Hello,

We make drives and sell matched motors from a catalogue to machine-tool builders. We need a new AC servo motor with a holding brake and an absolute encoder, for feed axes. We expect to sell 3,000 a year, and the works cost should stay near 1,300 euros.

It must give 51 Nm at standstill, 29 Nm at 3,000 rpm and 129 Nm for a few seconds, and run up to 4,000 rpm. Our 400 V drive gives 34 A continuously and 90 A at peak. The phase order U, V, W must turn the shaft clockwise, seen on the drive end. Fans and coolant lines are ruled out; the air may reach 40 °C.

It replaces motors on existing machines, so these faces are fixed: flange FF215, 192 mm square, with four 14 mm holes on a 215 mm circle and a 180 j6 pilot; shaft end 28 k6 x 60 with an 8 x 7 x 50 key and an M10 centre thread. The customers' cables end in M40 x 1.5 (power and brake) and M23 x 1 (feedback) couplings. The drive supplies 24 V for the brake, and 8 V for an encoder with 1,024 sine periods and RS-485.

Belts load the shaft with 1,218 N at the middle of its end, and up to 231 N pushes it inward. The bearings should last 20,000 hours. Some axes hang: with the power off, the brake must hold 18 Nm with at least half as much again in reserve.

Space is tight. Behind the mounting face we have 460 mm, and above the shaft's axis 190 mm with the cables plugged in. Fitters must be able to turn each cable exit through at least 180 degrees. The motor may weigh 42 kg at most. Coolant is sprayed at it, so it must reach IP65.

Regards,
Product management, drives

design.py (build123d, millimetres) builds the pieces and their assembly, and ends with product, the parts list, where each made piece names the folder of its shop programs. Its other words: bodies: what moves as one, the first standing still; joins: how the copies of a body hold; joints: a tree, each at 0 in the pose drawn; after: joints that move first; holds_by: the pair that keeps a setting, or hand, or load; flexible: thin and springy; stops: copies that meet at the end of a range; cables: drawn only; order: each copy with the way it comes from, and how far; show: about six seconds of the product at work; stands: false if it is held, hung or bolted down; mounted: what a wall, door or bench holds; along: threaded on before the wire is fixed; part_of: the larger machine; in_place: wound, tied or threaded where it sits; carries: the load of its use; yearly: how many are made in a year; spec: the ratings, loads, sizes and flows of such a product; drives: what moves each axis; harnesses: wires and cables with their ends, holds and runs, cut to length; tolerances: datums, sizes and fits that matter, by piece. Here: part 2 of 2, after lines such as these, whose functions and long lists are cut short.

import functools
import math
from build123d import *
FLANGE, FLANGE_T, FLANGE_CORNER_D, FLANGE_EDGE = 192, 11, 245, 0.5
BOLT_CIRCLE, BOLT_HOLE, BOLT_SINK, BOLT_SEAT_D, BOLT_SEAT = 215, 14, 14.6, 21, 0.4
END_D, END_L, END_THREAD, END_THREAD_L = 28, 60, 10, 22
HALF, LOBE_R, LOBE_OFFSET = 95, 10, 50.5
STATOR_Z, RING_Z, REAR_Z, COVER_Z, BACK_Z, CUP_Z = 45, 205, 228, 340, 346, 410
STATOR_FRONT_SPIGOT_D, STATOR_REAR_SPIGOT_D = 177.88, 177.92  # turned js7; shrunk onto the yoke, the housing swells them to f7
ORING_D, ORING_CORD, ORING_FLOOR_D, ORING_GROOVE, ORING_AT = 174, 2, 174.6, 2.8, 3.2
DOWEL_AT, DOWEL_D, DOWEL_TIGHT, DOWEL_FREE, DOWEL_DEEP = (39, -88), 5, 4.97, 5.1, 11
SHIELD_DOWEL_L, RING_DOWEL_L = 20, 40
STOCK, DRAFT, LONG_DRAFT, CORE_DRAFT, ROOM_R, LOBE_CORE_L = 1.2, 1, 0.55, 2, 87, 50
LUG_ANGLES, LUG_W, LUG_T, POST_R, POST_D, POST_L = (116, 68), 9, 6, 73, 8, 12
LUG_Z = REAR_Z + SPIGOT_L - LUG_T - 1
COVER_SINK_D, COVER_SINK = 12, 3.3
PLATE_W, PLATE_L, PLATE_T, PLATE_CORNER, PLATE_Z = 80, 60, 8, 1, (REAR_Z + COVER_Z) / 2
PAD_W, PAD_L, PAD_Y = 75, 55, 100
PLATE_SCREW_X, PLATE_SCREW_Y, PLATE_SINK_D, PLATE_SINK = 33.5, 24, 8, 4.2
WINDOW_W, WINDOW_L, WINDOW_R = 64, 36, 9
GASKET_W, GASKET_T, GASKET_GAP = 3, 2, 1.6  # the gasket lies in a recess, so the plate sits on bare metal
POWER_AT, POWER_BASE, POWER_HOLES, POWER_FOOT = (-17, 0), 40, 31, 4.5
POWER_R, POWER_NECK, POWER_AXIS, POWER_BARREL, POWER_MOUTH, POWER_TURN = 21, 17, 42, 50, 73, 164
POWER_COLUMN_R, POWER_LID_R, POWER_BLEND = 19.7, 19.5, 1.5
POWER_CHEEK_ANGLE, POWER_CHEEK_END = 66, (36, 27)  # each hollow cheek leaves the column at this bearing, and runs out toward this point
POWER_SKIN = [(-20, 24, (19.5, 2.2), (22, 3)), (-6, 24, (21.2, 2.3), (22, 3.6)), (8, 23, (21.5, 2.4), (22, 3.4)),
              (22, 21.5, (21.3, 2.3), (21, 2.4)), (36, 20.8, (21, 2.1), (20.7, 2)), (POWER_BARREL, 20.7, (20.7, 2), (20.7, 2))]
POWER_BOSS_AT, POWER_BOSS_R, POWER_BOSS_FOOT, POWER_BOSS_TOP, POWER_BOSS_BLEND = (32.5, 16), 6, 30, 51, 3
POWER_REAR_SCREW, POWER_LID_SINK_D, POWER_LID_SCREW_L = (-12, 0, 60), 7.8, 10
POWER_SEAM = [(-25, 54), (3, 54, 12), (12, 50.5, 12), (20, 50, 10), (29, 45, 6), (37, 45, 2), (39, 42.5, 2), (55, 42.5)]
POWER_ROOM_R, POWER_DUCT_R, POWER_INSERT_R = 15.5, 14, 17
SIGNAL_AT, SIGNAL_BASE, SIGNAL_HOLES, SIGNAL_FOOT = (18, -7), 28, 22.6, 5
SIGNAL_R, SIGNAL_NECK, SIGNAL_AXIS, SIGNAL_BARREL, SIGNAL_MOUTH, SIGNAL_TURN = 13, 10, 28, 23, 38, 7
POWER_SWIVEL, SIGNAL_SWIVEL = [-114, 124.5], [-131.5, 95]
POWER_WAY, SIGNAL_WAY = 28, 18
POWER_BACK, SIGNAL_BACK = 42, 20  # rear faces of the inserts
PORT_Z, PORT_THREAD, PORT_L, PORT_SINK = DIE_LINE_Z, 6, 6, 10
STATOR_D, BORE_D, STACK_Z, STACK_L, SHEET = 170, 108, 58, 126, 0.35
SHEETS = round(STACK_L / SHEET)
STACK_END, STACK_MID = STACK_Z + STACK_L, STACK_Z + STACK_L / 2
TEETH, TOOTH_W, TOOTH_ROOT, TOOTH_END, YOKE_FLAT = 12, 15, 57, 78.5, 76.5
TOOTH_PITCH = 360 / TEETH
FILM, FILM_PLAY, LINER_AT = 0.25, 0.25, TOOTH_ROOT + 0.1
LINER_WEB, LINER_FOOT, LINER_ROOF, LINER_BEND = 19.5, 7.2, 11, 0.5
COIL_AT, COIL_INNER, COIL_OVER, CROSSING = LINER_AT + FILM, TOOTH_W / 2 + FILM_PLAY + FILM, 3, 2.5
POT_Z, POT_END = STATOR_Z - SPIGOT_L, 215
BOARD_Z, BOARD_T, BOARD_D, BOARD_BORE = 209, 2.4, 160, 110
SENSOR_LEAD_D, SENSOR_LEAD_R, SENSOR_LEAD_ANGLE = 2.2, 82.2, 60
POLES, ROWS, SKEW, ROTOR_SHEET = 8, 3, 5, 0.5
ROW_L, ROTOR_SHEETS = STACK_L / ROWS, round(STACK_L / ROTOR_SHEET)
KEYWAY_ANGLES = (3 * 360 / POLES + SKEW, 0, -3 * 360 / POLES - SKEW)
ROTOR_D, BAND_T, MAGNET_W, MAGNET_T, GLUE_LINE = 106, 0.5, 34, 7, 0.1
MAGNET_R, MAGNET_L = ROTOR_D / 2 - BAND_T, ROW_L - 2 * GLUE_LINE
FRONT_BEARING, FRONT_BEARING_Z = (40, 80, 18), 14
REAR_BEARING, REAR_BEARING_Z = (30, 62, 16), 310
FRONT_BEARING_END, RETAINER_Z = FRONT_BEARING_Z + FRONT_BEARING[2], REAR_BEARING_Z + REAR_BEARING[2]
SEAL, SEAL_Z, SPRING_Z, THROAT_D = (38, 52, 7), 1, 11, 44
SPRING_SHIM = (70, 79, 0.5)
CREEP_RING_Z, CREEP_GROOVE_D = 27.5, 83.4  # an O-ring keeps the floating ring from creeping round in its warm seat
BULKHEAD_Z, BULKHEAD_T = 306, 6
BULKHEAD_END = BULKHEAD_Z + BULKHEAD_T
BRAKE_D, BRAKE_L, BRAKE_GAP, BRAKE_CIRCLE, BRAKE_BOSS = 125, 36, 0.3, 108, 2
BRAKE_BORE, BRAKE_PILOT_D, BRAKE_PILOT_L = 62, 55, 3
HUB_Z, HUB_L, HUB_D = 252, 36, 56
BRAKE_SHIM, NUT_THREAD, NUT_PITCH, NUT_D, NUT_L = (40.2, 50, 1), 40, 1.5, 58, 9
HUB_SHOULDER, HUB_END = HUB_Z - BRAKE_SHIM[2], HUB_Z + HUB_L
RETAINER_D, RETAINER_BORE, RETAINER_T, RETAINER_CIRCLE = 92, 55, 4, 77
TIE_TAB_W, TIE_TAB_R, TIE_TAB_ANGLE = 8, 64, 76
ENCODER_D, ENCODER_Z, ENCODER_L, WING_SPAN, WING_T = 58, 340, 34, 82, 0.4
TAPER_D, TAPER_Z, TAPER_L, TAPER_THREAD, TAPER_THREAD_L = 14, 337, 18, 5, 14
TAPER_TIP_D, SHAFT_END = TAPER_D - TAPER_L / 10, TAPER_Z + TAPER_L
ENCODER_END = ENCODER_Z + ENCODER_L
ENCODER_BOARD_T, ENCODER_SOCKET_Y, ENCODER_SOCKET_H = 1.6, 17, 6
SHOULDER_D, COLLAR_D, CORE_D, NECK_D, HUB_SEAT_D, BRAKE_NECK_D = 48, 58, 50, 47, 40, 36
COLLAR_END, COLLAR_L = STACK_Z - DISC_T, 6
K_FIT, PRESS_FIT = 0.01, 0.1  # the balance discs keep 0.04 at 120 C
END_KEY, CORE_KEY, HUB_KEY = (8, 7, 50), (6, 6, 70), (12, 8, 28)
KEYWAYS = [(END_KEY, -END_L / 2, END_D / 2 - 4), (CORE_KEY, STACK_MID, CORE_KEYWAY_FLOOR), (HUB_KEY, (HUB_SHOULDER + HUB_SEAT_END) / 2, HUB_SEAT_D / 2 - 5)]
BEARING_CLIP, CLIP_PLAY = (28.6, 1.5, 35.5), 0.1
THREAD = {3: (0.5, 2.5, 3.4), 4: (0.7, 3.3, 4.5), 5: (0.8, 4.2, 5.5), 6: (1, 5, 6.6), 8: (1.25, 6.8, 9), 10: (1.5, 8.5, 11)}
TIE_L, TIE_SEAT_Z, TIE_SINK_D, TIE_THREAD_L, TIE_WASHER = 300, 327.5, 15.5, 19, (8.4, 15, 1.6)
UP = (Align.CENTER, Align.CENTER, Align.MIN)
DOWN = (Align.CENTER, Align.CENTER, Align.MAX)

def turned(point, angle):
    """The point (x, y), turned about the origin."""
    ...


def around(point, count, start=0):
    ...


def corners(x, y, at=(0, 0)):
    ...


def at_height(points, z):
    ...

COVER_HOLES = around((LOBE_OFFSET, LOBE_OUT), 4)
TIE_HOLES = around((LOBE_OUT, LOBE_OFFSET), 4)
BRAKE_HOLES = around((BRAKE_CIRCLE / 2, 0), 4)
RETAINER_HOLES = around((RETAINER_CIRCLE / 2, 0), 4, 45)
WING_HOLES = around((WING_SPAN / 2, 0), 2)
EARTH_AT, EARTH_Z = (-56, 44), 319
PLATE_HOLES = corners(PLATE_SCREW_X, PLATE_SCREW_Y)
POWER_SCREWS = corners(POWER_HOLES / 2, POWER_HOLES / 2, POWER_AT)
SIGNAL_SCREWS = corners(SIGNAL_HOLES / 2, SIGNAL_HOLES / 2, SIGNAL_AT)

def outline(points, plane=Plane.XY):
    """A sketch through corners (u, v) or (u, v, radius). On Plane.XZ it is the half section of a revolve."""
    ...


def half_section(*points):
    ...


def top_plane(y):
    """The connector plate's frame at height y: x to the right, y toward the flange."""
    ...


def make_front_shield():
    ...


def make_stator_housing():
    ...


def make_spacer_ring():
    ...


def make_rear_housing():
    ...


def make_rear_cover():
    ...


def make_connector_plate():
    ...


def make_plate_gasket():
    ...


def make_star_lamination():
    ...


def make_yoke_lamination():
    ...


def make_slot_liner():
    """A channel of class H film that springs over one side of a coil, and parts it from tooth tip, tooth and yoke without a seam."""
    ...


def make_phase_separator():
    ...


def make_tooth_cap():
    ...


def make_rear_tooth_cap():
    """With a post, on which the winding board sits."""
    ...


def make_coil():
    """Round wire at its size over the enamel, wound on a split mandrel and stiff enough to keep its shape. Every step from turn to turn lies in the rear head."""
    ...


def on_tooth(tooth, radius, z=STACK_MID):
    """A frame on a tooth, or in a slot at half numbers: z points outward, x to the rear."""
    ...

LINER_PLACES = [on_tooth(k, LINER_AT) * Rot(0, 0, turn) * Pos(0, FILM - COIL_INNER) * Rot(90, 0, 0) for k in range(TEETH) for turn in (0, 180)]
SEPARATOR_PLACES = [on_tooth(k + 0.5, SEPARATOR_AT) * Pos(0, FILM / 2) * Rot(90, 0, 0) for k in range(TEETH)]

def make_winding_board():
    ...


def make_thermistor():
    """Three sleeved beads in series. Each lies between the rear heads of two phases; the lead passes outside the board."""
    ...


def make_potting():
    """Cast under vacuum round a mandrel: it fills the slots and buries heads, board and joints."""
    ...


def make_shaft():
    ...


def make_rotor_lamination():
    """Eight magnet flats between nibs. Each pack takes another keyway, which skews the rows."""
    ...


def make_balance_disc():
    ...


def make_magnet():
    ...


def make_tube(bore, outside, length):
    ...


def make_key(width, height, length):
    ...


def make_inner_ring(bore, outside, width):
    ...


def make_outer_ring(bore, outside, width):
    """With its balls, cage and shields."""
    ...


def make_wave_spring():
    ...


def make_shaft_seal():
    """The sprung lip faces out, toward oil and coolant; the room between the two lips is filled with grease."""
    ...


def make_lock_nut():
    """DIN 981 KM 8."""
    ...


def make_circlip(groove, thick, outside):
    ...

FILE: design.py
def make_bearing_retainer():
    """Clamps the rear bearing's outer ring and carries the encoder's mount; the encoder leads are tied to its tab."""
    with BuildPart() as retainer:
        with BuildSketch():
            Circle(RETAINER_D / 2)
            with Locations(turned((TIE_TAB_R / 2, 0), TIE_TAB_ANGLE)):
                SlotOverall(TIE_TAB_R, TIE_TAB_W, rotation=TIE_TAB_ANGLE)
        extrude(amount=RETAINER_T)
        for places, d in (([(0, 0)], RETAINER_BORE), (RETAINER_HOLES, THREAD[4][2]), (WING_HOLES, 3)):
            with Locations(places):
                Hole(d / 2)
    return retainer.part


BRAKE_THREAD_L = 12


def make_brake_magnet():
    """z = 0 is its mounting face."""
    r, pilot, bore = BRAKE_D / 2, BRAKE_PILOT_D / 2 - 0.025, BRAKE_BORE / 2
    with BuildPart() as magnet:
        revolve(half_section((bore, -BRAKE_L), (44, -BRAKE_L), (44, 1 - BRAKE_L), (54, 1 - BRAKE_L), (54, -BRAKE_L), (r, -BRAKE_L), (r, -14), (r - 1, -14), (r - 1, -10), (r, -10), (r, 0),
                             (pilot, 0), (pilot, BRAKE_PILOT_L - 0.5), (pilot - 0.5, BRAKE_PILOT_L), (pilot - 4, BRAKE_PILOT_L), (pilot - 4, -6), (bore, -6)), Axis.Z)
        with Locations(BRAKE_HOLES):
            Cylinder(3, BRAKE_THREAD_L, align=DOWN, mode=Mode.SUBTRACT)
    return magnet.part


def make_brake_armature():
    """Hub, flat spring and armature, released."""
    face, bore, hub, r = BULKHEAD_Z - BRAKE_L - BRAKE_GAP - HUB_Z, HUB_SEAT_D / 2 + K_FIT, HUB_D / 2, BRAKE_D / 2
    with BuildPart() as armature:
        revolve(half_section((bore, 1), (bore + 1, 0), (hub, 0), (hub, face - 13), (52, face - 13), (52, face - 7), (48, face - 7), (48, face - 6), (r, face - 6), (r, face),
                             (hub + 6, face), (hub + 6, face - 7), (hub, face - 7), (hub, HUB_L), (bore, HUB_L)), Axis.Z)
        Box(HUB_KEY[0], HUB_SEAT_D / 2 + 3.3, HUB_L, align=(Align.CENTER, Align.MIN, Align.MIN), mode=Mode.SUBTRACT)
    return armature.part


ENCODER_HUB_D, ENCODER_SEAT_Z, CODE_DISC_D, CODE_DISC_Z = 20, SHAFT_END + 9, 46, ENCODER_END - 4


def make_encoder_body():
    r, bore = ENCODER_D / 2, ENCODER_HUB_D / 2 + 0.03
    with BuildPart() as body:
        revolve(half_section((bore, ENCODER_Z), (r - 3, ENCODER_Z), (r - 3, ENCODER_Z + 6), (r, ENCODER_Z + 6), (r, ENCODER_END), (r - 3, ENCODER_END), (r - 3, CODE_DISC_Z - 3), (bore, CODE_DISC_Z - 3)), Axis.Z)
    return body.part


def make_encoder_hub():
    """Hollow shaft with a 1:10 taper, and the code disc."""
    r, disc, mouth = ENCODER_HUB_D / 2, CODE_DISC_D / 2, TAPER_Z + 1
    with BuildPart() as hub:
        revolve(half_section((TAPER_D / 2 - 0.05, mouth), (r + 2, mouth), (r + 2, ENCODER_Z - 0.1), (r, ENCODER_Z - 0.1), (r, CODE_DISC_Z - 2.9), (r + 4, CODE_DISC_Z - 2.9), (r + 4, CODE_DISC_Z), (disc, CODE_DISC_Z),
                             (disc, CODE_DISC_Z + 1), (4.75, CODE_DISC_Z + 1), (4.75, ENCODER_SEAT_Z), (2.75, ENCODER_SEAT_Z), (2.75, SHAFT_END + 2), (TAPER_TIP_D / 2 - 0.1, SHAFT_END + 2)), Axis.Z)
    return hub.part


def make_encoder_mount():
    """Two spring wings: stiff against turning, soft along the shaft."""
    foot, knee, tip = RETAINER_Z + RETAINER_T, ENCODER_D / 2 + 3, WING_SPAN / 2 + 5
    half = [(knee, ENCODER_Z), (knee, foot + WING_T), (tip, foot + WING_T), (tip, foot), (knee - WING_T, foot), (knee - WING_T, ENCODER_Z - WING_T)]
    with BuildPart() as mount:
        extrude(outline(half + [(-x, z) for x, z in reversed(half)], Plane.XZ), 11, both=True)
        with Locations((0, 0, ENCODER_Z)):
            Cylinder(ENCODER_D / 2 - 4, WING_T, align=DOWN)
            Hole(ENCODER_HUB_D / 2 + 5)
        with Locations(at_height(WING_HOLES, foot)):
            Hole(THREAD[3][2] / 2)
    return mount.part


def make_encoder_board():
    top = ENCODER_END + ENCODER_BOARD_T
    with BuildPart() as board:
        with Locations((0, 0, ENCODER_END)):
            add(make_tube(11, ENCODER_D - 2, ENCODER_BOARD_T))
        for x, y, length, width in ((0, -17, 10, 10), (-17, -3, 6, 12), (17, -3, 6, 10), (13, -16, 4, 5), (-13, -16, 4, 5)):
            with Locations((x, y, top)):
                Box(length, width, 1.5, align=UP)
    return board.part


def make_encoder_socket():
    """JST PH, 9 pins."""
    with BuildPart() as socket:
        with Locations((0, ENCODER_SOCKET_Y, ENCODER_END + ENCODER_BOARD_T + ENCODER_SOCKET_H)):
            Box(21.2, 5.9, ENCODER_SOCKET_H, align=DOWN)
            Box(20, 4.7, 4.6, align=DOWN, mode=Mode.SUBTRACT)
    return socket.part


# ---------------------------------------------------------------- sockets, bought
# Bases stand on z = 0. Housings, noses and inserts swivel on them, and point along x.


def along_nose(height, *points):
    """A half section of points (x, radius) about a nose's axis."""
    return outline([(x, height + r, *rest) for x, r, *rest in points], Plane.XZ)


def thread_crests(start, end, d, pitch):
    count = 2 * int((end - start) / pitch)
    return [(end - (count - k) * pitch / 2, d / 2 - k % 2 * 0.1 * pitch) for k in range(1, count + 1)]


POWER_NOSE_AXIS, SIGNAL_NOSE_AXIS = Axis((0, 0, POWER_AXIS), (1, 0, 0)), Axis((0, 0, SIGNAL_AXIS), (1, 0, 0))
POWER_PINS = {"U": (-9, 0), "V": (0, -9), "W": (9, 0), "PE": (0, 2)}
BRAKE_PINS = {"+": (-5, 10), "-": (5, 10)}
SIGNAL_PINS = {str(k + 1): p for k, p in enumerate(around((0, 6), 9) + around((0, -2.3), 3))}
POWER_LID_SCREWS = [(POWER_BOSS_AT[0], side * (POWER_BOSS_AT[1] + 0.5), POWER_BOSS_TOP - 0.5) for side in (-1, 1)] + [POWER_REAR_SCREW]
SIGNAL_LID_SCREW = (-8.5, 0, SIGNAL_AXIS + SIGNAL_R - 1.8)


def make_power_base():
    with BuildPart() as base:
        with BuildSketch():
            RectangleRounded(POWER_BASE, POWER_BASE, 4)
        extrude(amount=POWER_FOOT)
        chamfer(base.edges().group_by(Axis.Z)[-1], 0.5)
        Cylinder(POWER_BASE / 2 - 0.1, POWER_NECK, align=UP)
        with Locations(at_height(corners(POWER_HOLES / 2, POWER_HOLES / 2), POWER_NECK)):
            CounterBoreHole(2.15, 3.8, POWER_NECK - POWER_FOOT + 1)
        Hole(POWER_WAY / 2)
        revolve(half_section((15.3, 0), (17.4, 0), (17.4, 1.15), (15.3, 1.15)), Axis.Z, mode=Mode.SUBTRACT)
    return base.part


def power_section(x, half, above, below):
    """A superellipse across the nose's axis."""
    points = []
    for y, z in around((0, -1), 16):
        high, full = above if z > 0 else below
        swell = (abs(y) ** full + abs(z) ** full) ** (-1 / full)
        points.append((x, half * swell * y, POWER_AXIS + high * swell * z))
    return Face(Wire(Edge.make_spline(points, periodic=True, parameters=list(range(len(points) + 1)))))


@functools.cache
def power_skin():
    """Housing and lid as one: a crown that flows into the barrel, and two hollow cheeks that sweep from the column out to the screw bosses."""
    (boss_x, boss_y), (cheek_x, cheek_y) = POWER_BOSS_AT, POWER_CHEEK_END
    with BuildPart() as screw_boss:
        revolve(half_section((0, POWER_BOSS_FOOT), (POWER_BOSS_R, POWER_BOSS_FOOT, POWER_BOSS_R - 1), (POWER_BOSS_R, POWER_BOSS_TOP, 1), (0, POWER_BOSS_TOP)), Axis.Z)
    with BuildPart() as skin:
        loft([power_section(*row) for row in POWER_SKIN])
        with Locations([Pos(boss_x, side * boss_y) * Rot(0, 0, -90 * side) for side in (1, -1)]):
            add(screw_boss.part)
        fillet([edge for root in skin.faces().sort_by(SortBy.AREA)[-1].inner_wires() for edge in root.edges()], POWER_BOSS_BLEND)
        with BuildSketch():
            with BuildLine():
                back = CenterArc((0, 0), POWER_LID_R, POWER_CHEEK_ANGLE, 360 - 2 * POWER_CHEEK_ANGLE)
                TangentArc(back @ 0, (cheek_x, cheek_y), tangent=-(back % 0))
                TangentArc(back @ 1, (cheek_x, -cheek_y), tangent=back % 1)
                Polyline((cheek_x, cheek_y), (POWER_MOUTH, cheek_y), (POWER_MOUTH, -cheek_y), (cheek_x, -cheek_y))
            make_face()
        extrude(amount=2 * POWER_AXIS, mode=Mode.INTERSECT)
        walls = skin.faces().filter_by(GeomType.CYLINDER).sort_by(SortBy.AREA)[-3:]
        fillet(walls.edges().filter_by(GeomType.LINE, reverse=True), POWER_BLEND)
    return skin.part


@functools.cache
def power_room():
    """The wires' way, round the post of the rear lid screw, and the insert's seat"""
    top = POWER_AXIS + POWER_DUCT_R - 1
    with BuildPart() as room:
        Cylinder(POWER_ROOM_R, top, align=UP)
        with BuildSketch(Plane.XY.offset(top)), Locations((POWER_REAR_SCREW[0] - 2, 0)):
            SlotOverall(10, 6)
        extrude(amount=2 - POWER_LID_SCREW_L, mode=Mode.SUBTRACT)
        revolve(along_nose(POWER_AXIS, (0, 0), (0, POWER_DUCT_R), (POWER_BACK, POWER_DUCT_R), (POWER_BACK, POWER_INSERT_R), (POWER_MOUTH, POWER_INSERT_R), (POWER_MOUTH, 0)), POWER_NOSE_AXIS)
    return room.part


def power_lid_side():
    return outline([*POWER_SEAM, (POWER_SEAM[-1][0], 2 * POWER_AXIS), (POWER_SEAM[0][0], 2 * POWER_AXIS)], Plane.XZ)


def make_power_housing():
    r, top = POWER_COLUMN_R, POWER_SEAM[0][1] + 0.5
    with BuildPart() as housing:
        add(power_skin())
        revolve(half_section((0, POWER_NECK), (r - 1, POWER_NECK), (r - 1, POWER_NECK + 1), (r, POWER_NECK + 1.4), (r, top), (0, top)), Axis.Z)
        add(power_room(), mode=Mode.SUBTRACT)
        with Locations(POWER_LID_SCREWS):
            Cylinder(1.5, POWER_LID_SCREW_L + 1, align=DOWN, mode=Mode.SUBTRACT)
        extrude(power_lid_side(), 30, both=True, mode=Mode.SUBTRACT)
    return housing.part


def make_power_lid():
    with BuildPart() as lid:
        add(power_skin())
        extrude(power_lid_side(), 30, both=True, mode=Mode.INTERSECT)
        add(power_room(), mode=Mode.SUBTRACT)
        with Locations(POWER_LID_SCREWS):
            Cylinder(POWER_LID_SINK_D / 2, POWER_R, align=UP, mode=Mode.SUBTRACT)
            Cylinder(1.6, POWER_LID_SCREW_L, align=DOWN, mode=Mode.SUBTRACT)
    return lid.part


def make_power_nose():
    """Coupling thread M40 x 1.5."""
    x, end = POWER_BARREL, POWER_MOUTH
    with BuildPart() as nose:
        revolve(along_nose(POWER_AXIS, (x, POWER_INSERT_R), (x, POWER_R), (x + 4.5, POWER_R), (x + 5, 20), (x + 7.5, 20), (x + 7.5, 18.5), (x + 10, 18.5), (x + 10, 20), (x + 11.5, 20),
                           *thread_crests(x + 11.5, end - 1, 40, 1.5), (end, 19), (end, 17.6), (end - 4, 17.6), (end - 4, POWER_INSERT_R)), POWER_NOSE_AXIS)
    return nose.part


def make_power_insert():
    with BuildPart() as insert:
        revolve(along_nose(POWER_AXIS, (POWER_BACK, 0), (POWER_BACK, POWER_INSERT_R), (POWER_MOUTH - 3.5, POWER_INSERT_R), (POWER_MOUTH - 3.5, 15.5), (POWER_BACK + 12, 15.5), (POWER_BACK + 12, 0)), POWER_NOSE_AXIS)
        with Locations(Plane.YZ.offset(POWER_BACK) * Pos(0, POWER_AXIS)):
            for pins, d in ((POWER_PINS, 3.6), (BRAKE_PINS, 2)):
                with Locations(list(pins.values())):
                    Hole(d / 2)
    return insert.part


def make_pin(d, length):
    with BuildPart() as pin:
        Cylinder(d / 2, length, align=UP)
        chamfer(pin.edges().sort_by(Axis.Z)[-1], d / 4)
    return pin.part


def make_signal_base():
    with BuildPart() as base:
        with BuildSketch():
            RectangleRounded(SIGNAL_BASE, SIGNAL_BASE, 2)
        extrude(amount=SIGNAL_NECK)
        revolve(half_section((SIGNAL_R + 0.8, SIGNAL_NECK), (20, SIGNAL_FOOT - 2), (20, SIGNAL_NECK)), Axis.Z, mode=Mode.SUBTRACT)
        with Locations(at_height(corners(SIGNAL_HOLES / 2, SIGNAL_HOLES / 2), SIGNAL_NECK)):
            CounterBoreHole(1.6, 2.95, SIGNAL_NECK - SIGNAL_FOOT)
        Hole(SIGNAL_WAY / 2)
        revolve(half_section((10.3, 0), (12.4, 0), (12.4, 1.15), (10.3, 1.15)), Axis.Z, mode=Mode.SUBTRACT)
    return base.part


def signal_shell():
    """Elbow and barrel as one."""
    r = SIGNAL_R
    with BuildPart() as shell:
        with BuildSketch(Plane.XY.offset(SIGNAL_NECK)):
            Circle(r - 0.2)
            with Locations((-r / 2 + 0.1, 0)):
                Rectangle(r - 0.2, 2 * r - 0.4)
            fillet(vertices().group_by(Axis.X)[0].filter_by(lambda v: abs(v.Y) > 1), 7)
        extrude(amount=SIGNAL_AXIS - SIGNAL_NECK + 3)
        revolve(along_nose(SIGNAL_AXIS, (-r, 0), (-r, r), (SIGNAL_BARREL, r, 0.8), (SIGNAL_BARREL, 0)), SIGNAL_NOSE_AXIS)
        extrude(outline([(0.2 - r, -r - 0.1, 7.3), (50, -r - 0.1), (50, r + 0.1), (0.2 - r, r + 0.1, 7.3)]), 50, mode=Mode.INTERSECT)
        with Locations(SIGNAL_LID_SCREW):
            Cylinder(2.4, 5, align=UP, mode=Mode.SUBTRACT)
            Cylinder(1, 3, align=DOWN, mode=Mode.SUBTRACT)
        # Wire room
        Cylinder(10, SIGNAL_AXIS + 7, align=UP, mode=Mode.SUBTRACT)
        revolve(along_nose(SIGNAL_AXIS, (0, 0), (0, 9.5), (SIGNAL_BARREL, 9.5), (SIGNAL_BARREL, 0)), SIGNAL_NOSE_AXIS, mode=Mode.SUBTRACT)
    return shell.part


def signal_barrel_side():
    return outline([(-14, SIGNAL_AXIS + 10), (14, SIGNAL_AXIS - 14), (50, SIGNAL_AXIS - 14), (50, 50), (-14, 50)], Plane.XZ)


def make_signal_elbow():
    with BuildPart() as elbow:
        add(signal_shell())
        extrude(signal_barrel_side(), 20, both=True, mode=Mode.SUBTRACT)
    return elbow.part


def make_signal_barrel():
    with BuildPart() as barrel:
        add(signal_shell())
        extrude(signal_barrel_side(), 20, both=True, mode=Mode.INTERSECT)
    return barrel.part


def make_signal_nose():
    """Coupling thread M23 x 1."""
    x, end = SIGNAL_BARREL, SIGNAL_MOUTH
    with BuildPart() as nose:
        revolve(along_nose(SIGNAL_AXIS, (x, 9.5), (x, 12.2), (x + 3, 12.2), (x + 3, 10.5), (x + 4.8, 10.5), (x + 4.8, 11.5), (x + 6, 11.5),
                           *thread_crests(x + 6, end - 2, 23, 1), (end, 10.8), (end, 9.5)), SIGNAL_NOSE_AXIS)
    return nose.part


def make_signal_insert():
    with BuildPart() as insert:
        with BuildSketch(Plane.YZ.offset(SIGNAL_BACK)):
            with Locations((0, SIGNAL_AXIS)):
                Circle(9.5)
                with Locations(list(SIGNAL_PINS.values())):
                    Circle(0.5, mode=Mode.SUBTRACT)
        extrude(amount=10)
    return insert.part


# ---------------------------------------------------------------- standard parts


def screw_shank(d, length):
    tip = min(0.12 * d, 0.6)
    return [(0, -length), (d / 2 - tip, -length), (d / 2, tip - length), (d / 2, 0)]


def make_cap_screw(d, length):
    """ISO 4762."""
    head, key = {3: (5.5, 2.5), 4: (7, 3), 5: (8.5, 4), 6: (10, 5), 8: (13, 6)}[d]
    with BuildPart() as screw:
        revolve(half_section(*screw_shank(d, length), (head / 2, 0), (head / 2, 0.9 * d), (head / 2 - 0.1 * d, d), (0, d)), Axis.Z)
        with BuildSketch(Plane.XY.offset(d)):
            RegularPolygon(key / 2, 6, major_radius=False)
        extrude(amount=-0.55 * d, mode=Mode.SUBTRACT)
    return screw.part


def make_cover_screw():
    """ISO 7380 M6 x 16."""
    with BuildPart() as screw:
        with BuildSketch(Plane.XZ):
            with BuildLine():
                Polyline((2.4, 3.3), (0, 3.3), *screw_shank(6, 16), (5.25, 0), (5.25, 0.5))
                RadiusArc((5.25, 0.5), (2.4, 3.3), -5.6)
            make_face()
        revolve(axis=Axis.Z)
        with BuildSketch(Plane.XY.offset(3.3)):
            RegularPolygon(2, 6, major_radius=False)
        extrude(amount=-2.1, mode=Mode.SUBTRACT)
    return screw.part


def make_pan_screw(d, length, head, high):
    """ISO 7045, and the sockets' own lid screws."""
    with BuildPart() as screw:
        revolve(half_section(*screw_shank(d, length), (head / 2, 0), (head / 2, high, high / 2), (0, high)), Axis.Z)
        with BuildSketch(Plane.XY.offset(high)):
            RegularPolygon(d / 2, 3)
            RegularPolygon(d / 2, 3, rotation=60)
        extrude(amount=-0.6 * high, mode=Mode.SUBTRACT)
    return screw.part


def make_port_plug():
    """ISO 4026."""
    with BuildPart() as plug:
        revolve(half_section(*screw_shank(PORT_THREAD, PORT_L), (0, 0)), Axis.Z)
        with BuildSketch():
            RegularPolygon(1.5, 6, major_radius=False)
        extrude(amount=-2, mode=Mode.SUBTRACT)
    return plug.part


def make_dowel(length):
    """ISO 2338."""
    with BuildPart() as dowel:
        Cylinder(DOWEL_D / 2, length, align=UP)
        chamfer(dowel.edges().filter_by(GeomType.CIRCLE), 0.5)
    return dowel.part


def make_o_ring(bore, cord):
    with BuildPart() as ring:
        Torus((bore + cord) / 2, cord / 2)
    return ring.part


# ---------------------------------------------------------------- assembly

MOTOR = Location((0, 0, FLANGE / 2), (90, 0, 0))
PLATE = MOTOR * top_plane(PAD_Y).location
POWER_SEAT, SIGNAL_SEAT = PLATE * Pos(*POWER_AT, PLATE_T), PLATE * Pos(*SIGNAL_AT, PLATE_T)
POWER, SIGNAL = POWER_SEAT * Rot(0, 0, POWER_TURN), SIGNAL_SEAT * Rot(0, 0, SIGNAL_TURN)
POWER_FACE = POWER * Pos(POWER_BACK, 0, POWER_AXIS) * Plane.YZ.location
SIGNAL_FACE = SIGNAL * Pos(SIGNAL_BACK, 0, SIGNAL_AXIS) * Plane.YZ.location
FRONT, REAR, TOP, LEFT = [0, 1, 0], [0, -1, 0], [0, 0, 1], [-1, 0, 0]


def station(z, at=(0, 0), turn=0):
    return MOTOR * Pos(*at, z) * Rot(0, 0, turn)


def point(x, y, z=0, frame=MOTOR):
    return [round(v, 2) for v in (frame * Pos(x, y, z)).position]


def copies(name, last, first=1):
    return [f"{name}-{k}" for k in range(first, last + 1)]


def put(names, way, travel):
    return {"put": [names] if isinstance(names, str) else names, "from": way, "travel": travel}


def stack(group, sheets):
    return {"group": group, "steps": [{"put": sheets[:1]}, *(put(sheet, REAR, 2) for sheet in sheets[1:])]}


def bonded(sheets):
    """Laminations are baked together by their bonding varnish."""
    return [[a, b, "glue"] for a, b in zip(sheets, sheets[1:])]


def outward(angle, length=1):
    x, z = turned((length, 0), angle)
    return [x, 0, z]


def made(name, material, finish):
    return {name: {"folder": name.lower().replace(" ", "_"), "material": material, "finish": finish}}


def unit(what, parts):
    return {name: {"bought": what, "material": material, "finish": finish, "grams": grams} for name, material, finish, grams in parts}


def contacts(insert, face, pins):
    """Wire ends behind a socket's insert. The contacts are crimped on and clipped in with the lid open"""
    return {"on": insert, "by": "solder", "at": point(0, 0, 0, face), "out": list(-Plane(face).z_dir), "pins": {name: point(*at, 0, face) for name, at in pins.items()}}


if __name__ == "__main__":
    yoke, star, rotor_sheet = make_yoke_lamination(), make_star_lamination(), make_rotor_lamination()
    liner, separator, cap, rear_cap, coil = make_slot_liner(), make_phase_separator(), make_tooth_cap(), make_rear_tooth_cap(), make_coil()
    magnet, disc, seam_ring, tie_washer = make_magnet(), make_balance_disc(), make_o_ring(ORING_D, ORING_CORD), make_tube(*TIE_WASHER)
    tie_screw, cover_screw, brake_screw, m4_screw = make_cap_screw(8, TIE_L), make_cover_screw(), make_cap_screw(6, 16), make_cap_screw(4, 12)
    power_screw, signal_screw, wing_screw, lid_screw = make_cap_screw(4, 8), make_pan_screw(3, 10, 5.6, 2.4), make_pan_screw(3, 4, 5.6, 2.4), make_pan_screw(3, POWER_LID_SCREW_L, 6.8, 2.6)
    power_pin, brake_pin, signal_pin = make_pin(3.6, 24), make_pin(2, 22), make_pin(1, 15)
    assembly = Compound(children=[
        MOTOR * make_front_shield(),  # Front shield-1
        MOTOR * make_stator_housing(),  # Stator housing-1
        MOTOR * make_spacer_ring(),  # Spacer ring-1
        MOTOR * make_rear_housing(),  # Rear housing-1
        MOTOR * make_rear_cover(),  # Rear cover-1
        *[station(z) * seam_ring for z in (STATOR_Z - ORING_AT, RING_Z + ORING_AT, REAR_Z + ORING_AT, COVER_Z - ORING_AT)],  # Housing seal
        station(STATOR_Z - SHIELD_DOWEL_L / 2, DOWEL_AT) * make_dowel(SHIELD_DOWEL_L),  # Shield dowel-1
        station((RING_Z + REAR_Z - RING_DOWEL_L) / 2, DOWEL_AT) * make_dowel(RING_DOWEL_L),  # Ring dowel-1
        *[station(TIE_SEAT_Z, at) * tie_washer for at in TIE_HOLES],  # Tie washer
        *[station(TIE_SEAT_Z + TIE_WASHER[2], at) * tie_screw for at in TIE_HOLES],  # Tie screw
        *[station(BACK_Z - COVER_SINK, at) * cover_screw for at in COVER_HOLES],  # Cover screw
        station(PORT_Z, (2 - HALF, 0)) * Rot(0, -90, 0) * make_port_plug(),  # Port plug-1
        *[station(STACK_Z + k * SHEET) * yoke for k in range(SHEETS)],  # Yoke lamination
        *[station(STACK_Z + k * SHEET) * star for k in range(SHEETS)],  # Star lamination
        *[MOTOR * place * liner for place in LINER_PLACES],  # Slot liner
        *[MOTOR * place * separator for place in SEPARATOR_PLACES],  # Phase separator
        *[MOTOR * on_tooth(k, LINER_AT, STACK_Z) * Rot(0, 0, 180) * cap for k in range(TEETH)],  # Tooth cap
        *[MOTOR * on_tooth(k, LINER_AT, STACK_END) * rear_cap for k in range(TEETH)],  # Rear tooth cap
        *[MOTOR * on_tooth(k, COIL_AT) * coil for k in range(TEETH)],  # Stator coil
        station(BOARD_Z) * make_winding_board(),  # Winding board-1

        MOTOR * make_thermistor(),  # Thermistor-1
        MOTOR * make_potting(),  # Potting-1
        MOTOR * make_shaft(),  # Shaft-1
        station(KEYWAYS[0][1], (0, KEYWAYS[0][2])) * make_key(*END_KEY),  # Drive key-1
        station(KEYWAYS[1][1], (0, KEYWAYS[1][2])) * make_key(*CORE_KEY),  # Rotor key-1
        station(KEYWAYS[2][1], (0, KEYWAYS[2][2])) * make_key(*HUB_KEY),  # Brake key-1
        *[station(STACK_Z + k * ROTOR_SHEET, turn=90 - KEYWAY_ANGLES[k * ROWS // ROTOR_SHEETS]) * rotor_sheet for k in range(ROTOR_SHEETS)],  # Rotor lamination
        *[station(STACK_Z + GLUE_LINE + row * ROW_L, turn=k * 360 / POLES + (row - 1) * SKEW) * magnet for row in range(ROWS) for k in range(POLES)],  # Rotor magnet
        station(STACK_Z) * make_tube(2 * MAGNET_R, ROTOR_D, STACK_L),  # Rotor band-1
        *[station(z) * disc for z in (COLLAR_END, STACK_END)],  # Balance disc
        station(SEAL_Z) * make_shaft_seal(),  # Shaft seal-1
        station(SPRING_Z) * make_tube(*SPRING_SHIM),  # Spring shim-1
        station(SPRING_Z + SPRING_SHIM[2]) * make_wave_spring(),  # Wave spring-1
        station(CREEP_RING_Z) * make_o_ring(FRONT_BEARING[1], ORING_CORD),  # Bearing O-ring-1
        station(FRONT_BEARING_Z) * make_inner_ring(*FRONT_BEARING),  # Front bearing inner ring-1
        station(FRONT_BEARING_Z) * make_outer_ring(*FRONT_BEARING),  # Front bearing outer ring-1
        station(REAR_BEARING_Z) * make_inner_ring(*REAR_BEARING),  # Rear bearing inner ring-1
        station(REAR_BEARING_Z) * make_outer_ring(*REAR_BEARING),  # Rear bearing outer ring-1
        station(RETAINER_Z) * make_circlip(*BEARING_CLIP),  # Bearing circlip-1
        station(RETAINER_Z) * make_bearing_retainer(),  # Bearing retainer-1
        *[station(RETAINER_Z + RETAINER_T, at) * m4_screw for at in RETAINER_HOLES],  # Retainer screw
        station(HUB_SHOULDER) * make_tube(*BRAKE_SHIM),  # Brake shim-1
        station(HUB_Z) * make_brake_armature(),  # Brake armature-1
        station(HUB_END) * make_lock_nut(),  # Brake nut-1
        station(BULKHEAD_Z) * make_brake_magnet(),  # Brake magnet-1
        *[station(BULKHEAD_END + BRAKE_BOSS, at) * brake_screw for at in BRAKE_HOLES],  # Brake screw
        station(EARTH_Z + 1, EARTH_AT) * make_tube(5.3, 10, 0.5),  # Earth washer-1
        station(EARTH_Z + 1.5, EARTH_AT) * make_cap_screw(5, 10),  # Earth screw-1
        MOTOR * make_encoder_body(),  # Encoder body-1
        MOTOR * make_encoder_hub(),  # Encoder hub-1
        MOTOR * make_encoder_mount(),  # Encoder mount-1
        MOTOR * make_encoder_board(),  # Encoder board-1
        MOTOR * make_encoder_socket(),  # Encoder socket-1
        station(ENCODER_SEAT_Z) * make_cap_screw(TAPER_THREAD, 20),  # Encoder screw-1
        *[station(RETAINER_Z + RETAINER_T + WING_T, at) * wing_screw for at in WING_HOLES],  # Mount screw
        PLATE * Pos(0, 0, -(GASKET_T + GASKET_GAP) / 2) * make_plate_gasket(),  # Plate gasket-1
        PLATE * make_connector_plate(),  # Connector plate-1
        *[PLATE * Pos(*at, PLATE_T - PLATE_SINK) * m4_screw for at in PLATE_HOLES],  # Plate screw
        POWER_SEAT * Pos(0, 0, 0.6) * make_o_ring(31, 1.5),  # Power base seal-1
        POWER_SEAT * make_power_base(),  # Power socket base-1
        POWER * make_power_housing(),  # Power socket housing-1
        POWER * make_power_lid(),  # Power socket lid-1
        POWER * make_power_nose(),  # Power socket nose-1
        POWER * make_power_insert(),  # Power socket insert-1
        POWER_FACE * Pos(0, 0, POWER_BARREL - POWER_BACK + 8.75) * make_o_ring(36.6, 2),  # Power socket ring-1
        *[POWER * Pos(at) * lid_screw for at in POWER_LID_SCREWS],  # Power lid screw
        *[POWER_FACE * Pos(at) * power_pin for at in POWER_PINS.values()],  # Power contact
        *[POWER_FACE * Pos(at) * brake_pin for at in BRAKE_PINS.values()],  # Brake contact
        *[PLATE * Pos(*at, PLATE_T + POWER_FOOT - 1) * power_screw for at in POWER_SCREWS],  # Power base screw
        SIGNAL_SEAT * Pos(0, 0, 0.6) * make_o_ring(21, 1.5),  # Feedback base seal-1
        SIGNAL_SEAT * make_signal_base(),  # Feedback socket base-1
        SIGNAL * make_signal_elbow(),  # Feedback socket elbow-1
        SIGNAL * make_signal_barrel(),  # Feedback socket barrel-1
        SIGNAL * make_signal_nose(),  # Feedback socket nose-1
        SIGNAL * make_signal_insert(),  # Feedback socket insert-1
        SIGNAL_FACE * Pos(0, 0, SIGNAL_BARREL - SIGNAL_BACK + 3.9) * make_o_ring(20.8, 1.6),  # Feedback socket ring-1
        SIGNAL * Pos(SIGNAL_LID_SCREW) * make_pan_screw(2, 3, 4, 1.6),  # Feedback lid screw-1
        *[SIGNAL_FACE * Pos(at) * signal_pin for at in SIGNAL_PINS.values()],  # Feedback contact
        *[PLATE * Pos(*at, PLATE_T + SIGNAL_FOOT) * signal_screw for at in SIGNAL_SCREWS],  # Feedback base screw
    ])

PAINT = "#454a56 paint"
YOKE, STAR, CORE = copies("Yoke lamination", SHEETS), copies("Star lamination", SHEETS), copies("Rotor lamination", ROTOR_SHEETS)
PACKS = [CORE[row * ROTOR_SHEETS // ROWS:(row + 1) * ROTOR_SHEETS // ROWS] for row in range(ROWS)]
COILS, LINERS, SEPARATORS, MAGNETS = copies("Stator coil", TEETH), copies("Slot liner", 2 * TEETH), copies("Phase separator", TEETH), copies("Rotor magnet", ROWS * POLES)
FRONT_RINGS, REAR_RINGS = ([f"{end} bearing {ring} ring-1" for ring in ("inner", "outer")] for end in ("Front", "Rear"))
ENCODER = [f"Encoder {part}-1" for part in ("body", "hub", "mount", "board", "socket")]
POWER_SOCKET = [f"Power socket {part}-1" for part in ("base", "housing", "lid", "nose", "insert", "ring")] + copies("Power lid screw", 3) + copies("Power contact", 4) + copies("Brake contact", 2)
SIGNAL_SOCKET = [f"Feedback socket {part}-1" for part in ("base", "elbow", "barrel", "nose", "insert", "ring")] + ["Feedback lid screw-1"] + copies("Feedback contact", 12)
ENCODER_PAIRS = [(("+8V", "red"), ("0V", "blue")), (("SIN", "white"), ("REFSIN", "brown")), (("COS", "pink"), ("REFCOS", "black")), (("DATA+", "grey"), ("DATA-", "green"))]
POWER_Z = PLATE_Z - POWER_AT[1]
POST_TIE_Z = LUG_Z + LUG_T + POST_L / 2
ENCODER_MOUTH = ENCODER_END + ENCODER_BOARD_T + ENCODER_SOCKET_H

product = {
    "name": "AC servo motor, 51 Nm, with brake and encoder",
    "yearly": 3000,
    "part_of": "machine tool feed axis",
    "stands": False,
    "mounted": ["Front shield-1"],
    "pieces": {
        **made("Front shield", "aluminium A356", PAINT),
        **made("Stator housing", "aluminium 6063-T6", PAINT),
        **made("Spacer ring", "aluminium A356", PAINT),
        **made("Rear housing", "aluminium A356", PAINT),
        **made("Rear cover", "aluminium A356", PAINT),
        **made("Connector plate", "aluminium 6061-T6", PAINT),
        **made("Plate gasket", "rubber FKM", "black rubber"),
        **made("Yoke lamination", "electrical steel M270-35A", "steel"),
        **made("Star lamination", "electrical steel M270-35A", "steel"),
        **made("Rotor lamination", "electrical steel M400-50A", "steel"),
        "Slot liner": {"folder": "slot_liner", "material": "PPSU", "finish": "#d9b56a plastic", "flexible": True},
        **made("Phase separator", "PPSU", "#d9b56a plastic"),
        **made("Tooth cap", "PPS-GF40", "black plastic"),
        **made("Rear tooth cap", "PPS-GF40", "black plastic"),
        **made("Stator coil", "copper", "copper"),  # the wire comes enamelled
        **made("Winding board", "FR4", "green plastic"),
        **made("Shaft", "steel C45", "steel"),
        **made("Balance disc", "aluminium 6061-T6", "aluminium"),
        **made("Bearing retainer", "structural steel S355", "zinc steel"),
        **unit("epoxy potting resin, class H", [("Potting", "resin", "clear", 1100)]),
        **unit("triple PTC thermistor 150 C, DIN 44082, double-sleeved for reinforced insulation, 4 kV", [("Thermistor", "resin", "white plastic", 2)]),
        **unit(f"NdFeB magnet N42SH, loaf {MAGNET_L:g} x {MAGNET_W} x {MAGNET_T}, nickel plated", [("Rotor magnet", "sintered steel", "nickel", 65)]),
        **unit("glass-fibre banding tape, resin-coated, class H", [("Rotor band", "FR4", "#c9b86a plastic", 40)]),  # wound under tension and cured
        **unit("deep-groove ball bearing 6208-2Z C3, 40 x 80 x 18, grease for 160 C", [("Front bearing inner ring", "bearing steel 100Cr6", "steel", 110), ("Front bearing outer ring", "bearing steel 100Cr6", "steel", 260)]),
        **unit("deep-groove ball bearing 6206-2Z C3, 30 x 62 x 16, grease for 160 C", [("Rear bearing inner ring", "bearing steel 100Cr6", "steel", 60), ("Rear bearing outer ring", "bearing steel 100Cr6", "steel", 140)]),
        **unit("radial shaft seal DIN 3760 AS 38 x 52 x 7, FKM", [("Shaft seal", "rubber FKM", "#5a3326 plastic", 12)]),
        # The brake parks the axis; a hanging load may ask 18 Nm of it
        "Brake magnet": {"bought": "permanent-magnet holding brake 36 Nm, 24 V 26 W: magnet body with varistor", "material": "mild steel S235", "finish": "zinc steel", "grams": 2400,
                         "threads": [{"male": False, "d": 6, "pitch": THREAD[6][0], "from": [*at, 0], "to": [*at, -BRAKE_THREAD_L]} for at in BRAKE_HOLES]},
        **unit("armature with keyed hub, bore 40, for the 36 Nm holding brake", [("Brake armature", "mild steel S235", "blackened steel", 1000)]),
        **unit("absolute encoder, 1024 sine periods, RS-485, 8 V 0.1 A, taper 1:10", [
            ("Encoder body", "aluminium 6061-T6", "aluminium", 160), ("Encoder hub", "stainless steel 304", "steel", 65), ("Encoder mount", "stainless spring steel 301", "steel", 8),
            ("Encoder board", "FR4", "green plastic", 10), ("Encoder socket", "PA6", "white plastic", 0.5)]),
        **unit("M40 swivel angle socket, 3 + PE + 2, 630 V 70 A", [
            ("Power socket base", "zinc", PAINT, 60), ("Power socket housing", "zinc", PAINT, 175), ("Power socket lid", "zinc", PAINT, 120), ("Power socket nose", "brass C360", "nickel", 60),
            ("Power socket insert", "PA6", "#d8443c plastic", 15), ("Power socket ring", "rubber FKM", "black rubber", 0.7), ("Power lid screw", "steel C45", PAINT, 1.2),
            ("Power contact", "brass C360", "silver", 2), ("Brake contact", "brass C360", "silver", 0.6)]),
        **unit("M23 swivel angle socket, 12 pins, 160 V 7 A", [
            ("Feedback socket base", "zinc", PAINT, 25), ("Feedback socket elbow", "zinc", PAINT, 28), ("Feedback socket barrel", "zinc", PAINT, 40), ("Feedback socket nose", "brass C360", "nickel", 16),
            ("Feedback socket insert", "PA6", "black plastic", 3), ("Feedback socket ring", "rubber FKM", "black rubber", 0.3), ("Feedback lid screw", "steel C45", PAINT, 0.2),
            ("Feedback contact", "brass C360", "gold", 0.1)]),
        **unit("parallel key DIN 6885 A 8 x 7 x 50", [("Drive key", "steel C45", "steel", 21)]),
        **unit("parallel key DIN 6885 A 6 x 6 x 70", [("Rotor key", "steel C45", "steel", 19)]),
        **unit("parallel key DIN 6885 A 12 x 8 x 28", [("Brake key", "steel C45", "steel", 19)]),
        "Wave spring": {"bought": "wave spring washer 79 x 71 x 0.7, five waves, 3.7 free, 230 N at 2.5", "material": "spring steel", "finish": "blackened steel", "flexible": True},
        "Bearing circlip": {"bought": "circlip DIN 471 30 x 1.5", "material": "spring steel", "finish": "blackened steel", "flexible": True},
        "Spring shim": {"bought": "hardened shim washer 70 x 79 x 0.5", "material": "spring steel", "finish": "steel"},
        "Brake shim": {"bought": "shim washer DIN 988 40 x 50 x 1", "material": "spring steel", "finish": "steel"},
        "Brake nut": {"bought": f"lock nut DIN 981 KM 8, M{NUT_THREAD} x {NUT_PITCH}, with locking patch", "material": "steel C45", "finish": "steel", "grams": 85,
                      "threads": [{"male": False, "d": NUT_THREAD, "pitch": NUT_PITCH, "from": [0, 0, 0], "to": [0, 0, NUT_L]}]},
        "Shield dowel": {"bought": f"ISO2338 {DOWEL_D}x{SHIELD_DOWEL_L}"},
        "Ring dowel": {"bought": f"ISO2338 {DOWEL_D}x{RING_DOWEL_L}"},
        "Bearing O-ring": {"bought": f"ORING {FRONT_BEARING[1]}x{ORING_CORD}", "material": "rubber FKM"},
        "Housing seal": {"bought": f"ORING {ORING_D}x{ORING_CORD}", "material": "rubber FKM"},
        "Power base seal": {"bought": "ORING 31x1.5", "material": "rubber FKM"},
        "Feedback base seal": {"bought": "ORING 21x1.5", "material": "rubber FKM"},
        # Tightened to 12 kN, which the warm housing raises to 20
        "Tie washer": {"bought": "washer ISO 7092 8.4 x 15 x 1.6, 300 HV", "material": "steel C45", "finish": "zinc steel"},
        "Tie screw": {"bought": f"socket-head tie bolt M8 x {TIE_L}, class 10.9", "material": "bolt steel 23MnB4", "finish": "zinc steel",
                      "threads": [{"male": True, "d": 8, "pitch": THREAD[8][0], "from": [0, 0, 41 - TIE_L], "to": [0, 0, -TIE_L]}]},
        "Cover screw": {"bought": "ISO7380 M6x16", "finish": "blackened steel"},
        "Port plug": {"bought": f"ISO4026 M{PORT_THREAD}x{PORT_L}", "finish": PAINT},  # set in thread sealant
        # The screws from here on come with a locking patch on the thread, but for the earth screw
        "Retainer screw": {"bought": "ISO4762 M4x12"},
        "Brake screw": {"bought": "ISO4762 M6x16"},
        "Earth washer": {"bought": "DIN137 M5"},
        "Earth screw": {"bought": "ISO4762 M5x10"},
        "Encoder screw": {"bought": "ISO4762 M5x20"},
        "Mount screw": {"bought": "ISO7045 M3x4"},
        "Plate screw": {"bought": "ISO4762 M4x12", "finish": PAINT},
        "Power base screw": {"bought": "ISO4762 M4x8", "finish": PAINT},
        "Feedback base screw": {"bought": "ISO7045 M3x10", "finish": PAINT},
    },
    "bodies": {
        "frame": ["Front shield-1"],
        "rotor": ["Shaft-1", "Drive key-1", "Rotor key-1", "Brake key-1", *CORE, *MAGNETS, "Rotor band-1", *copies("Balance disc", 2), FRONT_RINGS[0], REAR_RINGS[0],
                  "Bearing circlip-1", "Brake shim-1", "Brake armature-1", "Brake nut-1", "Encoder hub-1", "Encoder screw-1"],
        "power head": POWER_SOCKET[1:],
        "feedback head": SIGNAL_SOCKET[1:],
    },
    "joints": [
        {"name": "shaft", "type": "hinge", "on": "frame", "moves": "rotor", "at": point(0, 0, FRONT_BEARING_Z), "axis": FRONT},
        # The fitter turns each socket toward its cable, as far as the other socket allows; its own friction ring keeps it there
        {"name": "power swivel", "type": "hinge", "on": "frame", "moves": "power head", "at": point(0, 0, POWER_NECK, POWER_SEAT), "axis": TOP, "range": POWER_SWIVEL, "holds_by": POWER_SOCKET[:2]},
        {"name": "feedback swivel", "type": "hinge", "on": "frame", "moves": "feedback head", "at": point(0, 0, SIGNAL_NECK, SIGNAL_SEAT), "axis": TOP, "range": SIGNAL_SWIVEL, "holds_by": SIGNAL_SOCKET[:2]},
    ],
    "stops": [{"joint": joint, "at": end, "between": [POWER_SOCKET[1], SIGNAL_SOCKET[2]]} for joint, ends in (("power swivel", POWER_SWIVEL), ("feedback swivel", SIGNAL_SWIVEL)) for end in ends],
    # With 76 turns a phase and the magnets at 120 C: 29 Nm at 3000 rpm on 17 A, 51 Nm at standstill on 29.5 A, 129 Nm on 80 A;
    # 4000 rpm with the field weakened.
    "drives": [{"joint": "shaft", "by": [COILS[0], MAGNETS[0]], "rated": 29, "peak": 129, "speed": 24000, "brake": True}],
    "joins": [
        *bonded(YOKE), *bonded(STAR), *(pair for pack in PACKS for pair in bonded(pack)),
        *([sheet, "Stator housing-1", "press"] for sheet in YOKE),
        *([inner, outer, "glue"] for inner, outer in zip(STAR, YOKE)),
        *([name, sheet, "glue"] for cap, sheet in (("Tooth cap", STAR[0]), ("Rear tooth cap", STAR[-1])) for name in copies(cap, TEETH)),
        *([name, "Potting-1", "glue"] for name in [*COILS, *LINERS, *SEPARATORS, "Thermistor-1", "Winding board-1", "Stator housing-1"]),
        *([name, "Winding board-1", "solder"] for name in COILS),
        ["Shield dowel-1", "Front shield-1", "press"], ["Ring dowel-1", "Spacer ring-1", "press"],
        *([sheet, "Shaft-1", "glue"] for sheet in CORE),  # the key carries the torque; retaining compound takes up its play
        *([name, "Shaft-1", "press"] for name in [*copies("Balance disc", 2), FRONT_RINGS[0], REAR_RINGS[0]]),
        ["Balance disc-1", CORE[0], "glue"], ["Balance disc-2", CORE[-1], "glue"],
        ["Drive key-1", "Shaft-1", "press"],  # h9 in P9, both at their nominal size
        *([name, PACKS[k // POLES][ROTOR_SHEETS // ROWS // 2], "glue"] for k, name in enumerate(MAGNETS)),
        *([name, "Rotor band-1", "glue"] for name in MAGNETS),
        ["Shaft seal-1", "Front shield-1", "press"],
    ],
    "order": [
        stack("yoke", YOKE),
        stack("star", STAR),
        *({"group": f"coil {k + 1}", "steps": [
            {"put": [name]},
            *({"put": [liner], "path": [outward(k * TOOTH_PITCH + side, LINER_FOOT + 1), outward(k * TOOTH_PITCH, 25)]} for liner, side in zip(LINERS[2 * k:], (-90, 90))),
        ]} for k, name in enumerate(COILS)),
        {"group": "wound star", "steps": [
            {"put": ["@star"]},
            put(copies("Tooth cap", TEETH), FRONT, 20),
            put(copies("Rear tooth cap", TEETH), REAR, 20),
            *(put(f"@coil {k + 1}", outward(k * TOOTH_PITCH), 30) for k in range(TEETH)),
        ]},
        {"group": "wound stack", "steps": [{"put": ["@yoke"]}, put("@wound star", REAR, 150), put(SEPARATORS, FRONT, 160)]},
        {"group": "stator", "steps": [
            {"put": ["Stator housing-1"]},
            put("@wound stack", REAR, 180),
            put("Thermistor-1", REAR, 25),
            put("Winding board-1", REAR, 25),
            {"put": ["Potting-1"], "in_place": "poured"},
            put("Housing seal-1", FRONT, 15),
            put("Housing seal-2", REAR, 15),
        ]},
        *(stack(f"pack {row + 1}", pack) for row, pack in enumerate(PACKS)),
        {"group": "rotor", "steps": [
            {"put": ["Shaft-1"]},
            put("Balance disc-1", REAR, 310),
            put("Rotor key-1", TOP, 40),
            *(put(f"@pack {row + 1}", REAR, 300 - row * ROW_L) for row in range(ROWS)),
            *(put(name, outward(k * 360 / POLES + (k // POLES - 1) * SKEW), 15) for k, name in enumerate(MAGNETS)),
            put("Balance disc-2", REAR, 180),
            {"put": ["Rotor band-1"], "in_place": "wound"},
            put(FRONT_RINGS, FRONT, 100),
            put("Brake shim-1", REAR, 110),
            put("Brake key-1", TOP, 40),
            put("Brake armature-1", REAR, 110),
            put("Brake nut-1", REAR, 75),
        ]},
        {"group": "rear housing", "steps": [
            {"put": ["Rear housing-1"]},
            put("Brake magnet-1", FRONT, 90),
            put(copies("Brake screw", 4), REAR, 50),
            put(REAR_RINGS, REAR, 50),
            put("Bearing retainer-1", REAR, 35),
            put(copies("Retainer screw", 4), REAR, 45),
        ]},
        # The press bears on the inner ring, through the retainer. The brake is gauged and tried here, on the bench.
        {"group": "rotor unit", "steps": [{"put": ["@rotor"]}, put("@rear housing", REAR, 135), put("Bearing circlip-1", REAR, 35)]},
        {"group": "ring", "steps": [{"put": ["Spacer ring-1"]}, put("Ring dowel-1", REAR, 45), put("Housing seal-3", REAR, 20)]},
        *({"group": f"tie {k}", "steps": [{"put": [f"Tie screw-{k}"]}, put(f"Tie washer-{k}", FRONT, TIE_L + 5)]} for k in range(1, 5)),
        {"group": "earth screw", "steps": [{"put": ["Earth screw-1"]}, put("Earth washer-1", FRONT, 15)]},
        {"group": "cover", "steps": [{"put": ["Rear cover-1"]}, put("Housing seal-4", FRONT, 15)]},
        {"put": ["Front shield-1"]},
        put("Shield dowel-1", REAR, 20),
        put("Spring shim-1", REAR, 40),
        put("Wave spring-1", REAR, 40),
        put("Bearing O-ring-1", REAR, 25),
        put("@stator", REAR, 30),
        put("@ring", REAR, 30),
        # The shaft runs between centres, against the magnets' pull, until front bearing and spigot have entered
        put("@rotor unit", REAR, 310),
        *(put(f"@tie {k}", REAR, 335) for k in range(1, 5)),
        put("Shaft seal-1", FRONT, 75),
        put("@earth screw", REAR, 50),
        put("Plate gasket-1", TOP, 15),
        put("Connector plate-1", TOP, 20),
        put(copies("Plate screw", 4), TOP, 25),
        put(["Power base seal-1", "Feedback base seal-1"], TOP, 10),
        # Each socket goes on whole, and its head is swivelled clear of one screw after the other
        put([POWER_SOCKET[0], SIGNAL_SOCKET[0]], TOP, 20),
        put(copies("Power base screw", 4) + copies("Feedback base screw", 4), TOP, 30),
        put(SIGNAL_SOCKET[1:], TOP, 30),
        put(POWER_SOCKET[1:], TOP, 50),
        put(ENCODER, REAR, 35),
        put("Encoder screw-1", REAR, 45),
        put(copies("Mount screw", 2), REAR, 60),
        put("@cover", REAR, 70),
        put(copies("Cover screw", 4), REAR, 90),
        put("Port plug-1", LEFT, 15),
        put("Drive key-1", TOP, 20),
    ],
    "show": [
        {"move": {"shaft": 720}, "seconds": 2},
        {"move": {"shaft": 810}, "seconds": 0.7},
        {"move": {"shaft": 900}, "seconds": 0.7},
        {"move": {"shaft": 0}, "seconds": 2.6},
    ],
    # All rails come from the drive in its cabinet, whose stop circuit cuts the phases and the brake supply:
    #   U, V, W   400 V class, 17 A rated, 30 A at standstill, 80 A for seconds: M40 pins U, V, W - 6 mm2 - winding board J1 - four coils in series - star
    #   PE        M40 pin PE - 6 mm2 - ring lug on the rear housing
    #   24 V      1.1 A, releases the brake: M40 pins + and - - the brake's own leads
    #   8 V       0.1 A, with sine, cosine and RS-485: M23 pins 1 to 8 - four screened twisted pairs - encoder socket; screens on pin 9
    #   PTC       2.5 V, 1 mA: M23 pins 11 and 12 - the triple thermistor's own sleeved leads
    # The phase order U, V, W turns the shaft clockwise, seen on its drive end (IEC 60034-8).
    # The drive gives the short-circuit and overload protection. Ties and sleeves are of ETFE, for 150 C
    "harnesses": [
        {
            "name": "Power",
            "after": "Power socket insert-1",
            "ends": {
                "winding": {"board": "Winding board-1", "ref": "J1", "out": REAR, "after": "Winding board-1"},
                "brake": {"on": "Brake magnet-1", "by": "lead", "at": point(*turned((0, BRAKE_D / 2), 14), POWER_Z + 2), "out": outward(104), "row": REAR, "pitch": 2},
                "earth": {"on": "Earth screw-1", "by": "ring M5", "at": point(*EARTH_AT, EARTH_Z), "out": outward(50), "row": REAR},
                "socket": contacts("Power socket insert-1", POWER_FACE, POWER_PINS | BRAKE_PINS),
            },
            "holds": {
                "lug": {"tie": "Spacer ring-1", "at": point(*turned((POST_R, -LUG_W / 2 - 4.4), LUG_ANGLES[0]), POST_TIE_Z), "along": REAR, "after": "Spacer ring-1"},
                "fork": {"at": point(POWER_AT[0], HALF - 1, POWER_Z), "along": TOP},
            },
            "runs": [
                ["winding", 30, "lug"],
                {"via": ["lug", 56, point(-20, 72, 258), "fork"], "cover": "sleeve"},
                {"via": ["fork", 82, "socket"], "cover": "sleeve"},
                ["brake", 35, "fork"],
                ["earth", 86, point(-28, 69, 323), point(-17, 73, 309), "fork"],
            ],
            "wires": [
                *([phase, f"winding.{k + 1}", f"socket.{phase}", f"6 mm2 PTFE 600 V {colour}", 30] for k, (phase, colour) in enumerate(zip("UVW", ("red", "white", "blue")))),
                ["PE", "earth.1", "socket.PE", "6 mm2 PTFE 600 V green-yellow"],
                ["BRAKE+", "brake.1", "socket.+", "AWG20 PTFE 600 V red", 1.1],
                ["BRAKE-", "brake.2", "socket.-", "AWG20 PTFE 600 V black", 1.1],
            ],
        },
        {
            "name": "Feedback",
            "after": "Mount screw-2",
            "ends": {
                "encoder": {"on": "Encoder socket-1", "by": "JST PH 9", "at": point(0, ENCODER_SOCKET_Y, ENCODER_MOUTH), "out": REAR, "row": LEFT},
                "sensors": {"on": "Thermistor-1", "by": "lead", "at": point(*turned((SENSOR_LEAD_R, 0), SENSOR_LEAD_ANGLE), POT_END), "out": REAR, "row": LEFT, "pitch": 1.1},
                "socket": contacts("Feedback socket insert-1", SIGNAL_FACE, SIGNAL_PINS),
            },
            "holds": {
                "lug": {"tie": "Spacer ring-1", "at": point(*turned((POST_R, -LUG_W / 2 - 1.4), LUG_ANGLES[1]), POST_TIE_Z), "along": REAR, "after": "Spacer ring-1"},
                "tab": {"tie": "Bearing retainer-1", "at": point(*turned((TIE_TAB_R - 8, 0), TIE_TAB_ANGLE), RETAINER_Z + RETAINER_T + 3), "along": outward(TIE_TAB_ANGLE)},
                "fork": {"by": "glue", "on": "Rear housing-1", "at": point(SIGNAL_AT[0], ROOM_R, PLATE_Z + WINDOW_L / 2 - 2.6), "along": TOP},  # a bead of silicone in the window
            },
            "runs": [
                {"via": ["encoder", 105, point(3, 27, ENCODER_MOUTH + 16), point(7, 38, ENCODER_END), point(10, 40, BACK_Z), "tab", 60, point(18, 72, 324), point(18, 72, 309), "fork"], "cover": "sleeve"},
                {"via": ["sensors", 29, "lug", 75, point(24, 72, 268), "fork"], "cover": "sleeve"},
                {"via": ["fork", 70, "socket"], "cover": "sleeve"},
            ],
            "cables": [{"kind": "2x0.09 screened twisted-pair PTFE cable", "d": 1.9, "from": "encoder", "to": "socket",
                        "cores": [[net, str(pin), str(pin), colour, 0.1] for pin, (net, colour) in enumerate(pair, 2 * k + 1)]} for k, pair in enumerate(ENCODER_PAIRS)],
            "wires": [
                ["SCREEN", "encoder.9", "socket.9", "AWG28 PTFE green"],  # the four screens' common drain
                ["PTC+", "sensors.1", "socket.11", "AWG26 PTFE 600 V yellow", 0.001],
                ["PTC-", "sensors.2", "socket.12", "AWG26 PTFE 600 V violet", 0.001],
            ],
        },
    ],
    # Both lands of each spigot, before the housing is shrunk on
    "tolerances": {"Stator housing": {"features": [
        {"at": [d / 2, 0, round(seam + way * (ORING_AT + side * (ORING_GROOVE / 2 + 0.5)), 1)], "size": "js7"}
        for d, seam, way in ((STATOR_FRONT_SPIGOT_D, STATOR_Z, -1), (STATOR_REAR_SPIGOT_D, RING_Z, 1)) for side in (-1, 1)]}},
    "carries": [{"on": ["Shaft-1"], "newtons": 1218}],
    "spec": {
        "grams": 33400,
        "volts": 400, "watts": 9100, "ip": 65,
        "mates": [["Front shield-1", f"PCD {BOLT_CIRCLE}"], ["Shaft-1", f"M{END_THREAD}"]],
        "loads": [
            {"on": "Shaft-1", "newtons": 1218, "way": [0, 0, -1], "at": point(0, 0, -END_L / 2)},
            {"on": "Shaft-1", "newtons": 231, "way": REAR, "at": point(0, 0, -END_L)},
            {"joint": "shaft", "newton_metres": 129},
        ],
    },
}
